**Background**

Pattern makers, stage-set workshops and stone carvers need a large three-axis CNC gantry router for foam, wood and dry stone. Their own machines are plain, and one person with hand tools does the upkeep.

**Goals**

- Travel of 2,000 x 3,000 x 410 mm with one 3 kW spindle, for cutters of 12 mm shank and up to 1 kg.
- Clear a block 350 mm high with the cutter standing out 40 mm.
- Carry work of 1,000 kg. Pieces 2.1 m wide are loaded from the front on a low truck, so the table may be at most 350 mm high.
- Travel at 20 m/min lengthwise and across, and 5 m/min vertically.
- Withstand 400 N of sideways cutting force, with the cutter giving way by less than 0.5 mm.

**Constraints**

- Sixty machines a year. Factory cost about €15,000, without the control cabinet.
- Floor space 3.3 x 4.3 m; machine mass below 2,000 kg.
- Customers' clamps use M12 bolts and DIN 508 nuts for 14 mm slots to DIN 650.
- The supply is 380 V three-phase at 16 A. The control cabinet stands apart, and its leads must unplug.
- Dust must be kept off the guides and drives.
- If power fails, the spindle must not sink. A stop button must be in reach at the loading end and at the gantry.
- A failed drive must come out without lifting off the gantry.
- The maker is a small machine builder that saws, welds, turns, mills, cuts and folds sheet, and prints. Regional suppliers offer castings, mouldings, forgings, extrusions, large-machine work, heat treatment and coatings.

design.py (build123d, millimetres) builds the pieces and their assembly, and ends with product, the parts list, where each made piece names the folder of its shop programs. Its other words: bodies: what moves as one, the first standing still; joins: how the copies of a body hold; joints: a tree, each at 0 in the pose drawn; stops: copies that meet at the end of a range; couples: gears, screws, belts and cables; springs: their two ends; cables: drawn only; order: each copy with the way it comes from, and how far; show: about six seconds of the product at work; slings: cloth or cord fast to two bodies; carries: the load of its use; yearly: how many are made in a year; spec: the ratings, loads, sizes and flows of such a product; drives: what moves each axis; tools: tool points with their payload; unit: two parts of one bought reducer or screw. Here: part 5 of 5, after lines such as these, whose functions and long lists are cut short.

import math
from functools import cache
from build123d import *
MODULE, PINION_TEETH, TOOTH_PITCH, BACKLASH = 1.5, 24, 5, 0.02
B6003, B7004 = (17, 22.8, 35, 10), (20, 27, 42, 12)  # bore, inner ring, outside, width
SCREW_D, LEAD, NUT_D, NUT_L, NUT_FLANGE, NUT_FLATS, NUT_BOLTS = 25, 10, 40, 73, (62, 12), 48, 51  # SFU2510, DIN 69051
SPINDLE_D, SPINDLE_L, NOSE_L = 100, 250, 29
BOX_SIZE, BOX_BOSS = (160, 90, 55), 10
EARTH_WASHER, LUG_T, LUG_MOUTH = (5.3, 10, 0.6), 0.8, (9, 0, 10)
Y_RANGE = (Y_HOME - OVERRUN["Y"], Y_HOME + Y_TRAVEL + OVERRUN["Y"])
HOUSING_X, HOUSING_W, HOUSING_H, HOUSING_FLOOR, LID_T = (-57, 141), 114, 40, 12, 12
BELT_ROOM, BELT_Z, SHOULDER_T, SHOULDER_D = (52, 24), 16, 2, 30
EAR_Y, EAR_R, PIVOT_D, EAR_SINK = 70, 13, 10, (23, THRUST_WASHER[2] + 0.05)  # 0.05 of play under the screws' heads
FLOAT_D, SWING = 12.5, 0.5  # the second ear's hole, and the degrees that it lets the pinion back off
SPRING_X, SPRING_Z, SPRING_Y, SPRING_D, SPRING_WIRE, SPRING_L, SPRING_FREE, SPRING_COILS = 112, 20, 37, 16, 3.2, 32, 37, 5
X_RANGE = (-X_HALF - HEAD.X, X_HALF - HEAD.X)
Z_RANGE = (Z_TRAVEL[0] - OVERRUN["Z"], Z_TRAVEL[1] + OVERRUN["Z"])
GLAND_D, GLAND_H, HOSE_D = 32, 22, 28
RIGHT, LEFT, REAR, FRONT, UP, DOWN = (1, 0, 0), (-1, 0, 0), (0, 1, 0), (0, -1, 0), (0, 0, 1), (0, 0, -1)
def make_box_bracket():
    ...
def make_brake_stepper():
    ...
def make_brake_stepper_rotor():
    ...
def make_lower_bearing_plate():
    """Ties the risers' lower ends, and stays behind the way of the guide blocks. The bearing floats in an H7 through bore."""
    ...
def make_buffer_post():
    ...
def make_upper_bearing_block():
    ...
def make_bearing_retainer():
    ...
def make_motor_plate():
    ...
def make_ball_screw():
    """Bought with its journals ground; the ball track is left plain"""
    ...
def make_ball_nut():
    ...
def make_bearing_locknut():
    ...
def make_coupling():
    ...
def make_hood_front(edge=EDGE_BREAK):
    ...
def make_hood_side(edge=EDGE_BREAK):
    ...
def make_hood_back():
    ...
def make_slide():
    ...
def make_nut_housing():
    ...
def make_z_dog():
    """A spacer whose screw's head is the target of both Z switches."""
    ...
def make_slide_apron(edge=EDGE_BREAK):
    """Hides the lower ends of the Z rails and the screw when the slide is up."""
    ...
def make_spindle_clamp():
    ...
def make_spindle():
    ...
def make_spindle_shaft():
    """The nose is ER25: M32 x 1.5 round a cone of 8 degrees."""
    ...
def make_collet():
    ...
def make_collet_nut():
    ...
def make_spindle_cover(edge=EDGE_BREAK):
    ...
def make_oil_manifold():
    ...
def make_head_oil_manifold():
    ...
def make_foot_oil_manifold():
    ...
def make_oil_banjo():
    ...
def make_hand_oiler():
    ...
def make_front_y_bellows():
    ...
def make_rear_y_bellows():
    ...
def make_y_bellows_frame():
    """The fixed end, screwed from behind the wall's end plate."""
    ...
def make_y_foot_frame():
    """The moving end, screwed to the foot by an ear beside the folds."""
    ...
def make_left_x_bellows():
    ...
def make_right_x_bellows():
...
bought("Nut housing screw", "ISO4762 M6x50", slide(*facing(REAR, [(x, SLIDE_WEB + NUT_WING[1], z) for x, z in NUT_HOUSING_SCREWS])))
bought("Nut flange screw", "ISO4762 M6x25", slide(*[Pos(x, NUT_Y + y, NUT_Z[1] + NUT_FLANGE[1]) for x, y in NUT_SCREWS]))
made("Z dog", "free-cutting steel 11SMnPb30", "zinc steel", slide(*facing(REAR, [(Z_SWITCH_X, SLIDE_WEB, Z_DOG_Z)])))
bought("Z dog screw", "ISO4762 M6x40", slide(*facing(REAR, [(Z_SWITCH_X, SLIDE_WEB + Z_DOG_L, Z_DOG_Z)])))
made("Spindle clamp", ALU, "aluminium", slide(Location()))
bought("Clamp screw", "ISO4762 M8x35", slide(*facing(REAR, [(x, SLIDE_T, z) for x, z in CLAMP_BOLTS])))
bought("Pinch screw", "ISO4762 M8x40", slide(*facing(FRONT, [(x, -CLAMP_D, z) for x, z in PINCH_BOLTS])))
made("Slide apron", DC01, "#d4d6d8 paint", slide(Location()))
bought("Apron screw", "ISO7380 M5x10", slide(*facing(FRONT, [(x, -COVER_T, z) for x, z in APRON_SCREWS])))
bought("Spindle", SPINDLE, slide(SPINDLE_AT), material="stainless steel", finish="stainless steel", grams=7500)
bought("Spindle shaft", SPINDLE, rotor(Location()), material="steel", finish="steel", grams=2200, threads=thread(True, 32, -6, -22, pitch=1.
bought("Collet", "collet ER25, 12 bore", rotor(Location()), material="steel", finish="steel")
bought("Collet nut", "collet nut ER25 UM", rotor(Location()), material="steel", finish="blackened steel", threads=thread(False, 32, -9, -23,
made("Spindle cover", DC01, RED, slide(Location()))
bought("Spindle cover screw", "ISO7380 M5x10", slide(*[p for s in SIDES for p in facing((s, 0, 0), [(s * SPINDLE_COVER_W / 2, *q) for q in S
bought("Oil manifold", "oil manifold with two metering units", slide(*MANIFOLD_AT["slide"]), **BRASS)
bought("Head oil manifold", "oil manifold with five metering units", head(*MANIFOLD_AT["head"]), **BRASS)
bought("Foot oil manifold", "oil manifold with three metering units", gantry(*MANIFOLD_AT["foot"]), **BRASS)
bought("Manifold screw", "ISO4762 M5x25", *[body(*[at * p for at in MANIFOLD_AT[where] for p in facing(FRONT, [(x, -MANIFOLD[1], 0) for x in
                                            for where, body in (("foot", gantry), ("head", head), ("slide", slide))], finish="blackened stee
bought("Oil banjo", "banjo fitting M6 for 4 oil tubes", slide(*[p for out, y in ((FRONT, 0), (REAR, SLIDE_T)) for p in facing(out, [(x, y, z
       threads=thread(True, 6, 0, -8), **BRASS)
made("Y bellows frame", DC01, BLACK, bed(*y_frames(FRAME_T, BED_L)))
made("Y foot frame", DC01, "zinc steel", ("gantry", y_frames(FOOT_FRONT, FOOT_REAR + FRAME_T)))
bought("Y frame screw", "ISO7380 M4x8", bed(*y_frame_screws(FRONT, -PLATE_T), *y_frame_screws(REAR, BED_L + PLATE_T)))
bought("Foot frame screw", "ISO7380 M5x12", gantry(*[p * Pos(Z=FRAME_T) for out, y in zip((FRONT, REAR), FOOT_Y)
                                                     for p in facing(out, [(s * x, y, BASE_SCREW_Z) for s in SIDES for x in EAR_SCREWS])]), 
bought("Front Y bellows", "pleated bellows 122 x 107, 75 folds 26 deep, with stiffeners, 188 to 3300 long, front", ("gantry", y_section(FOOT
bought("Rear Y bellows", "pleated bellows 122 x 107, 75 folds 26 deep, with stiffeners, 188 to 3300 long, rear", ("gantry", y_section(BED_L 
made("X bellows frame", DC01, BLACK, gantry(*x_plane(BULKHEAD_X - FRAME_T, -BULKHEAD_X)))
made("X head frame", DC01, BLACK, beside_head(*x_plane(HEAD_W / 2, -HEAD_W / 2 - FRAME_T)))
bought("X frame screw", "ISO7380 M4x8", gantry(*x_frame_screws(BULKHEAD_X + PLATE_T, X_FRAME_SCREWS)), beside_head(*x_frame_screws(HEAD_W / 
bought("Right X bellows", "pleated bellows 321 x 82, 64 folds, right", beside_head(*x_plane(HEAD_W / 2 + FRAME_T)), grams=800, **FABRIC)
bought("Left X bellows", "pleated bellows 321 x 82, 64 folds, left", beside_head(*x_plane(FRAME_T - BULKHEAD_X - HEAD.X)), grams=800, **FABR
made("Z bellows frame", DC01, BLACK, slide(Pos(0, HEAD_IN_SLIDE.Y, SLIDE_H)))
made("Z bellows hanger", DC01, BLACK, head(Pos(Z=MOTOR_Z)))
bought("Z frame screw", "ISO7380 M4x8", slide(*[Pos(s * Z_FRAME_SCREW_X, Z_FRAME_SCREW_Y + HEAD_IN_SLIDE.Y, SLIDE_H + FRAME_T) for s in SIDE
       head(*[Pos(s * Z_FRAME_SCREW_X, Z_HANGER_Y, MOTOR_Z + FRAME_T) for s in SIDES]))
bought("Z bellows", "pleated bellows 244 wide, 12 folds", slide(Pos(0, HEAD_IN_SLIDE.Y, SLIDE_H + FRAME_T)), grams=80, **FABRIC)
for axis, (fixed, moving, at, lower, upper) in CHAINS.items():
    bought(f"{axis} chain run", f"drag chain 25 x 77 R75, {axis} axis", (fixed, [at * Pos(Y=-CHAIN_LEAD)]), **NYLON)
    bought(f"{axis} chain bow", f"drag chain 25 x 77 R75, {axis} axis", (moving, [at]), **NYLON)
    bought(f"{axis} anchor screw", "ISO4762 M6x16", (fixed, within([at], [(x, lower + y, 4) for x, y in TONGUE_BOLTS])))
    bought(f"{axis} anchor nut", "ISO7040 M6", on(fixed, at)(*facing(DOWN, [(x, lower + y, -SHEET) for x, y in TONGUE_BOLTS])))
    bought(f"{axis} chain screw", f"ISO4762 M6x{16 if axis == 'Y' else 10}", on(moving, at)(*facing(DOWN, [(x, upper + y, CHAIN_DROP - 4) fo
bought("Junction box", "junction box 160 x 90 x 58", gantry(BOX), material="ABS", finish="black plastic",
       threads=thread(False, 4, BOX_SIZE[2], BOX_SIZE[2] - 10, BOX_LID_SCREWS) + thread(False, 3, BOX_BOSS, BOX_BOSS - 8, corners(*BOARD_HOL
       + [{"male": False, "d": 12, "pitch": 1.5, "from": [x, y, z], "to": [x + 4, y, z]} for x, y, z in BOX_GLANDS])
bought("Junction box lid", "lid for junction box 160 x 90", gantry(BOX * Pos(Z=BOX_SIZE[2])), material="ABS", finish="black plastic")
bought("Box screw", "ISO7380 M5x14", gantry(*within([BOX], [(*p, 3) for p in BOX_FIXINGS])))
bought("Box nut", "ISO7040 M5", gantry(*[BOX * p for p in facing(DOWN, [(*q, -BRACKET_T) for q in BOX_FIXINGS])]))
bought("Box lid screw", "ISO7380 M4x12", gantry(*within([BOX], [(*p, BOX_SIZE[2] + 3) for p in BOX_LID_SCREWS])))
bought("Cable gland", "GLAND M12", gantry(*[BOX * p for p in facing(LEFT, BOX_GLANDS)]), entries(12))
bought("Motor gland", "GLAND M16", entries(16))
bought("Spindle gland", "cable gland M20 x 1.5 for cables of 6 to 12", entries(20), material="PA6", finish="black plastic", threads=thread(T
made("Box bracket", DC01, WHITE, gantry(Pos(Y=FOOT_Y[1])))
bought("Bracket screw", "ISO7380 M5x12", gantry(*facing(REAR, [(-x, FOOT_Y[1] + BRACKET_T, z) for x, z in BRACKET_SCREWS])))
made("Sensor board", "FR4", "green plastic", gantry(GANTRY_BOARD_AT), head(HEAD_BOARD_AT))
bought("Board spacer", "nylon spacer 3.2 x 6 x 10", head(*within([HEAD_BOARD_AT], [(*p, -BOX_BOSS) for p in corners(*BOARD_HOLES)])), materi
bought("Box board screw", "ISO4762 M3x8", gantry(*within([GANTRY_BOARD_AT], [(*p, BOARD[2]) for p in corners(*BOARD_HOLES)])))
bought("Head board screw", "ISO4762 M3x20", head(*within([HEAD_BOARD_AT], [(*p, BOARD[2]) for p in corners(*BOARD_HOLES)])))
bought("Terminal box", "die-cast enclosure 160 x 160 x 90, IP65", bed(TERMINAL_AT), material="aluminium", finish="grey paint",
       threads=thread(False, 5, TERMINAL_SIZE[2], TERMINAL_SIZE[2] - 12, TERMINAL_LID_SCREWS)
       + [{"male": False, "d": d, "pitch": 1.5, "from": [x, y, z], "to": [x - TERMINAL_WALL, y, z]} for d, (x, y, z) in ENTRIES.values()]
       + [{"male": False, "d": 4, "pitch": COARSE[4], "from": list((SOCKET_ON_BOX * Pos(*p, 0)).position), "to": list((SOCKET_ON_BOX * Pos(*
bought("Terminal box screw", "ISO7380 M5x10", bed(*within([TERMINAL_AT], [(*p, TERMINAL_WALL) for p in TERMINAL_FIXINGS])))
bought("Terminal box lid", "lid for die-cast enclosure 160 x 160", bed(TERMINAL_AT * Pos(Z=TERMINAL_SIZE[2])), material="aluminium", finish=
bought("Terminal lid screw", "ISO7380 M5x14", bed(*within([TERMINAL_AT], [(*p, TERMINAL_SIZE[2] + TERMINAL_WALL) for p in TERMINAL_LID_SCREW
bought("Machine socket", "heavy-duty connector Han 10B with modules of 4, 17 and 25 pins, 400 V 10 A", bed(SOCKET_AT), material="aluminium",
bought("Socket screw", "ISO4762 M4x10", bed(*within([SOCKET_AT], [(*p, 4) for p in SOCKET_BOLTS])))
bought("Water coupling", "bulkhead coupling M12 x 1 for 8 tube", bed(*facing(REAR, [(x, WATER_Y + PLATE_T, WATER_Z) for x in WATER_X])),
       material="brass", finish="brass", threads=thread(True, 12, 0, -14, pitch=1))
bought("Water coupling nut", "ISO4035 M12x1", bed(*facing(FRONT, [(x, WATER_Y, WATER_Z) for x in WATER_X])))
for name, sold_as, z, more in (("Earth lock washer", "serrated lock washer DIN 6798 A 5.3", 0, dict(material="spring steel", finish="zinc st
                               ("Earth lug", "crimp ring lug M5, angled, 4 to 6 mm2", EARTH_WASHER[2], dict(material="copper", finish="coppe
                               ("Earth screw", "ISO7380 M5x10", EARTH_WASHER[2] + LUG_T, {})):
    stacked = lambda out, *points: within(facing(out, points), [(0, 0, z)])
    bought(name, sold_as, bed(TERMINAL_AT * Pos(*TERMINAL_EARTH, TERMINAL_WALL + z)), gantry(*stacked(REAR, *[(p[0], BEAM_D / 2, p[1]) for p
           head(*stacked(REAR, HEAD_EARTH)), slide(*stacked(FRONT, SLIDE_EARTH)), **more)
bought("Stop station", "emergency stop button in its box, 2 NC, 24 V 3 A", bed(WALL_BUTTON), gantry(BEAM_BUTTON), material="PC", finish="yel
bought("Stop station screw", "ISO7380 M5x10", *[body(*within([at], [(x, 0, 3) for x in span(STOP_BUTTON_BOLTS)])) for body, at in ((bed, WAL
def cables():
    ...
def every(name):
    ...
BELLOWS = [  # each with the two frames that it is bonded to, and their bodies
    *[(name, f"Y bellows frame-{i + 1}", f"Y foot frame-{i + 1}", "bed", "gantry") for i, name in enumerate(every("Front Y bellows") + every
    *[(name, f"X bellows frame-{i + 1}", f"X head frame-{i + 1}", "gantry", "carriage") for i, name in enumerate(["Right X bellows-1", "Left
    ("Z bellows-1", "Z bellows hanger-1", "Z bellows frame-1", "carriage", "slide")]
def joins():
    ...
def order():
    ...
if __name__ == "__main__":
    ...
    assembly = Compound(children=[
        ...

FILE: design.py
        *screws("Chain arm screw"),  # Chain arm screw
        *copies(make_lower_bearing_plate(), "Lower bearing plate"),  # Lower bearing plate
        *screws("Bearing plate screw"),  # Bearing plate screw
        *copies(make_buffer_post(), "Buffer post"),  # Buffer post
        *screws("Buffer post screw"),  # Buffer post screw
        *copies(make_upper_bearing_block(), "Upper bearing block"),  # Upper bearing block
        *screws("Bearing block screw"),  # Bearing block screw
        *copies(outer_ring(B7004), "Thrust bearing outer ring"),  # Thrust bearing outer ring
        *copies(inner_ring(B7004), "Thrust bearing inner ring"),  # Thrust bearing inner ring
        *copies(make_bearing_retainer(), "Bearing retainer"),  # Bearing retainer
        *screws("Retainer screw"),  # Retainer screw
        *copies(make_ball_screw(), "Ball screw"),  # Ball screw
        *copies(make_ball_nut(), "Ball nut"),  # Ball nut
        *copies(make_bearing_locknut(), "Bearing locknut"),  # Bearing locknut
        *copies(make_coupling(), "Coupling"),  # Coupling
        *screws("Coupling screw"),  # Coupling screw
        *copies(make_circlip(), "Circlip"),  # Circlip
        *copies(make_motor_plate(), "Motor plate"),  # Motor plate
        *screws("Motor plate screw"),  # Motor plate screw
        *copies(make_brake_stepper(), "Brake stepper"),  # Brake stepper
        *copies(make_brake_stepper_rotor(), "Brake stepper rotor"),  # Brake stepper rotor
        *copies(make_hood_front(), "Hood front"),  # Hood front
        *copies(make_hood_back(), "Hood back"),  # Hood back
        *copies(make_hood_side(), "Hood side"),  # Hood side
        *copies(make_hood_pillar(), "Hood pillar"),  # Hood pillar
        *screws("Hood screw"),  # Hood screw
        *copies(make_hand_oiler(), "Hand oiler"),  # Hand oiler
        *screws("Oiler screw"),  # Oiler screw
        *copies(nut(5, 8, 4.7, 1.5), "Oiler nut"),  # Oiler nut
        *copies(make_hose_gland(), "Hose gland"),  # Hose gland
        *copies(nut(GLAND_D, 38, 6), "Hose gland nut"),  # Hose gland nut
        *copies(make_hood_grommet(), "Hood grommet"),  # Hood grommet
        *copies(make_slide(), "Slide"),  # Slide
        *screws("Z block screw"),  # Z block screw
        *copies(make_nut_housing(), "Nut housing"),  # Nut housing
        *screws("Nut housing screw"),  # Nut housing screw
        *screws("Nut flange screw"),  # Nut flange screw
        *copies(make_z_dog(), "Z dog"),  # Z dog
        *screws("Z dog screw"),  # Z dog screw
        *copies(make_spindle_clamp(), "Spindle clamp"),  # Spindle clamp
        *screws("Clamp screw"),  # Clamp screw
        *screws("Pinch screw"),  # Pinch screw
        *copies(make_slide_apron(), "Slide apron"),  # Slide apron
        *screws("Apron screw"),  # Apron screw
        *copies(make_spindle(), "Spindle"),  # Spindle

        *copies(make_spindle_shaft(), "Spindle shaft"),  # Spindle shaft
        *copies(make_collet(), "Collet"),  # Collet
        *copies(make_collet_nut(), "Collet nut"),  # Collet nut
        *copies(make_spindle_cover(), "Spindle cover"),  # Spindle cover
        *screws("Spindle cover screw"),  # Spindle cover screw
        *copies(make_oil_manifold(), "Oil manifold"),  # Oil manifold
        *copies(make_head_oil_manifold(), "Head oil manifold"),  # Head oil manifold
        *copies(make_foot_oil_manifold(), "Foot oil manifold"),  # Foot oil manifold
        *copies(make_oil_banjo(), "Oil banjo"),  # Oil banjo
        *screws("Manifold screw"),  # Manifold screw
        *copies(make_y_bellows_frame(), "Y bellows frame"),  # Y bellows frame
        *screws("Y frame screw"),  # Y frame screw
        *copies(make_y_foot_frame(), "Y foot frame"),  # Y foot frame
        *screws("Foot frame screw"),  # Foot frame screw
        *copies(make_front_y_bellows(), "Front Y bellows"),  # Front Y bellows
        *copies(make_rear_y_bellows(), "Rear Y bellows"),  # Rear Y bellows
        *copies(make_x_bellows_frame(), "X bellows frame"),  # X bellows frame
        *copies(make_x_head_frame(), "X head frame"),  # X head frame
        *screws("X frame screw"),  # X frame screw
        *copies(make_right_x_bellows(), "Right X bellows"),  # Right X bellows
        *copies(make_left_x_bellows(), "Left X bellows"),  # Left X bellows
        *copies(make_z_bellows_frame(), "Z bellows frame"),  # Z bellows frame
        *copies(make_z_bellows_hanger(), "Z bellows hanger"),  # Z bellows hanger
        *screws("Z frame screw"),  # Z frame screw
        *copies(make_z_bellows(), "Z bellows"),  # Z bellows
        *copies(make_y_chain_run(), "Y chain run"),  # Y chain run
        *copies(make_y_chain_bow(), "Y chain bow"),  # Y chain bow
        *screws("Y anchor screw"),  # Y anchor screw
        *copies(nut(6, 10, 5.2, 1.8), "Y anchor nut"),  # Y anchor nut
        *screws("Y chain screw"),  # Y chain screw
        *copies(make_x_chain_run(), "X chain run"),  # X chain run
        *copies(make_x_chain_bow(), "X chain bow"),  # X chain bow
        *screws("X anchor screw"),  # X anchor screw
        *copies(nut(6, 10, 5.2, 1.8), "X anchor nut"),  # X anchor nut
        *screws("X chain screw"),  # X chain screw
        *copies(make_junction_box(), "Junction box"),  # Junction box
        *copies(make_junction_box_lid(), "Junction box lid"),  # Junction box lid
        *screws("Box screw"),  # Box screw
        *copies(nut(5, 8, 4.7, 1.5), "Box nut"),  # Box nut
        *screws("Box lid screw"),  # Box lid screw
        *copies(make_cable_gland(), "Cable gland"),  # Cable gland
        *copies(make_motor_gland(), "Motor gland"),  # Motor gland
        *copies(make_spindle_gland(), "Spindle gland"),  # Spindle gland
        *copies(make_box_bracket(), "Box bracket"),  # Box bracket
        *screws("Bracket screw"),  # Bracket screw
        *copies(make_sensor_board(), "Sensor board"),  # Sensor board
        *copies(ring(3.2, 6, BOX_BOSS), "Board spacer"),  # Board spacer
        *screws("Box board screw"),  # Box board screw
        *screws("Head board screw"),  # Head board screw
        *copies(make_terminal_box(), "Terminal box"),  # Terminal box
        *screws("Terminal box screw"),  # Terminal box screw
        *copies(make_terminal_box_lid(), "Terminal box lid"),  # Terminal box lid
        *screws("Terminal lid screw"),  # Terminal lid screw
        *copies(make_machine_socket(), "Machine socket"),  # Machine socket
        *screws("Socket screw"),  # Socket screw
        *copies(make_water_coupling(), "Water coupling"),  # Water coupling
        *copies(nut(12, 18, 6), "Water coupling nut"),  # Water coupling nut
        *copies(ring(*EARTH_WASHER), "Earth lock washer"),  # Earth lock washer
        *copies(make_earth_lug(), "Earth lug"),  # Earth lug
        *screws("Earth screw"),  # Earth screw
        *copies(make_stop_station(), "Stop station"),  # Stop station
        *screws("Stop station screw"),  # Stop station screw
    ])

# Supply rails, all through the machine socket from the cabinet, which is left out; it has the isolator and a 16 A breaker:
#   380 V three-phase, 6 A, from a 4 kW inverter whose overload trip guards it: spindle; 11 cable through both chains and the hose, earth on pin 4
#   70 V, from a 1.5 kVA transformer and four 7.2 A stepper drivers, each fused at 8 A: right, left and X motor 6 A, Z motor 4 A; one 7 cable each, with an earth core from the socket's frame to the case
#   24 V, 5 A supply: one 6 cable to each sensor board, fused at 1 A; the boards' lamps are for setting the switches, with the covers off
#     gantry board: right home, left home and Y limit switch, to controller inputs 1 to 3; its fourth and its brake socket stay empty
#     head board: two X and two Z switches, to inputs 4 to 7; Z brake, 0.5 A on two cores of its own, both broken by the brake relay, with its suppressor diode on the board
#   24 V stop loop: the two contacts of each stop station, on the left wall and at the beam's right end, one 5 cable each, in series to the safety relay, which at once cuts the 380 V and tells controller input 8 to brake all three axes, and 0.3 s later cuts the 70 V and the brake
#   earth: 4 wire from the socket to screws on terminal box and bed, beam, carriage and slide. Water: two 8 tubes from the couplings to the spindle, 3 l/min at 3 bar
# Cables are tied to the end links of both chains; the ties are left out
product = {
    "name": "High-wall CNC gantry router 2030",
    "yearly": 60,
    "pieces": PIECES,
    "bodies": BODIES,
    "joins": joins(),
    "joints": [  # ranges are from buffer to buffer; between the switches they are 3000, 2000 and 410
        {"name": "Y", "type": "slide", "on": "bed", "moves": "gantry", "at": PLACES["Y block"][0].position, "axis": REAR, "range": Y_RANGE},
        {"name": "X", "type": "slide", "on": "gantry", "moves": "carriage", "at": PLACES["X block"][0].position, "axis": RIGHT, "range": X_RANGE},
        {"name": "Z", "type": "slide", "on": "carriage", "moves": "slide", "at": PLACES["Z block"][0].position, "axis": UP, "range": Z_RANGE},
        {"name": "spindle", "type": "hinge", "on": "slide", "moves": "spindle shaft", "at": PLACES["Spindle"][0].position, "axis": DOWN},
        {"name": "ball screw", "type": "hinge", "on": "carriage", "moves": "ball screw", "at": PLACES["Bearing locknut"][0].position, "axis": UP},
        *[{"name": f"{name} reducer", "type": "hinge", "on": body, "moves": f"{name} reducer", "at": (at * Pos(0, EAR_Y, HOUSING_H / 2)).position, "axis": (0, 0, side), "range": (0, SWING)}
          for name, (body, at, side) in REDUCERS.items()],
        *[{"name": f"{name} {shaft}", "type": "hinge", "on": f"{name} reducer", "moves": f"{name} {shaft}", "at": (at * place).position, "axis": UP}
          for name, (_, at, _) in REDUCERS.items() for shaft, place in (("pinion", Pos(Z=BELT_Z)), ("rotor", MOTOR_AT))]],
    "stops": [
        *[{"joint": "Y", "at": end, "between": ["Right foot base-1", f"Y buffer-{i + 1}"]} for i, end in enumerate(Y_RANGE)],
        *[{"joint": "X", "at": end, "between": [f"X buffer-{2 - i}", f"X stop-{2 - i}"]} for i, end in enumerate(X_RANGE)],
        *[{"joint": "Z", "at": end, "between": ["Nut housing-1", f"Z buffer-{i + 1}"]} for i, end in enumerate(Z_RANGE)],
        *[{"joint": f"{name} reducer", "at": 0, "between": [f"{axis} pinion-{n}", f"{axis} rack-{n}"]} for name, axis, n, _ in MESHES],
        *[{"joint": f"{name} reducer", "at": SWING, "between": [f"Reducer housing-{i + 1}", f"Pivot screw-{2 * i + 2}"]} for i, name in enumerate(REDUCERS)]],
    "springs": [{"copy": copy, "from": [f"{name} reducer", at.position], "to": [REDUCERS[name][0], (at * Pos(Z=SPRING_L)).position]}
                for name, copy, at in zip(REDUCERS, every("Mesh spring"), PLACES["Mesh spring"])],
    "couples": [
        *[{"follows": f"{name} pinion", "drive": axis, "ratio": sign * 360 / (PINION_TEETH * TOOTH_PITCH), "between": [f"{axis} pinion-{n}", f"{axis} rack-{n}"], "unit": True}
          for name, axis, n, sign in MESHES],
        *[{"follows": f"{name} rotor", "drive": f"{name} pinion", "between": [f"Small pulley-{i + 1}", f"Large pulley-{i + 1}"], "belt": f"Belt-{i + 1}"} for i, name in enumerate(REDUCERS)],
        {"follows": "ball screw", "drive": "Z", "ratio": -360 / LEAD, "between": ["Ball screw-1", "Ball nut-1"], "unit": True}],
    "drives": [  # a rack motor gives 2.8 N m at 500 rpm and 5.6 at low speed, over 40 mm a turn; the Z motor 2.5 and 3.5 N m over 10 mm
        {"joint": "Y", "by": ["Stepper-1", "Stepper rotor-1"], "rated": 800, "peak": 1600, "speed": 333},
        {"joint": "X", "by": ["Stepper-3", "Stepper rotor-3"], "rated": 400, "peak": 800, "speed": 333},
        {"joint": "Z", "by": ["Brake stepper-1", "Brake stepper rotor-1"], "rated": 1400, "peak": 1950, "speed": 83, "brake": True},
        {"joint": "spindle", "by": ["Spindle-1", "Spindle shaft-1"], "rated": 1.2, "peak": 1.8, "speed": 144000}],
    "tools": [{"on": "Collet-1", "at": PLACES["Spindle"][0].position - Vector(0, 0, NOSE_L), "payload_kg": 1}],  # no cutter is fitted; at the lower switch the collet is 28 over the table
    "slings": [[name, fixed, moving] for name, _, _, fixed, moving in BELLOWS],
    "cables": cables(),
    "order": order(),
    "show": [
        {"move": {"X": -450, "Y": 500, "Z": 120, "spindle": 1080}, "seconds": 1},
        {"move": {"Z": -170, "spindle": 2880}, "seconds": 1},
        {"move": {"X": 750, "spindle": 5400}, "seconds": 1.3},
        {"move": {"Y": 1700, "spindle": 7920}, "seconds": 1.3},
        {"move": {"X": 0, "Z": -60, "spindle": 9720}, "seconds": 1},
        {"move": {"Y": 0, "Z": 0, "spindle": 11520}, "seconds": 1.4}],
    "carries": [{"on": every("Table strip"), "newtons": 10000}],
    "spec": {"size": [2904, 3826, None], "grams": 1800000,
             "volts": 380, "watts": 4500,
             "loads": [{"on": "Collet nut-1", "newtons": 400, "way": cut} for cut in (RIGHT, REAR)]},
}
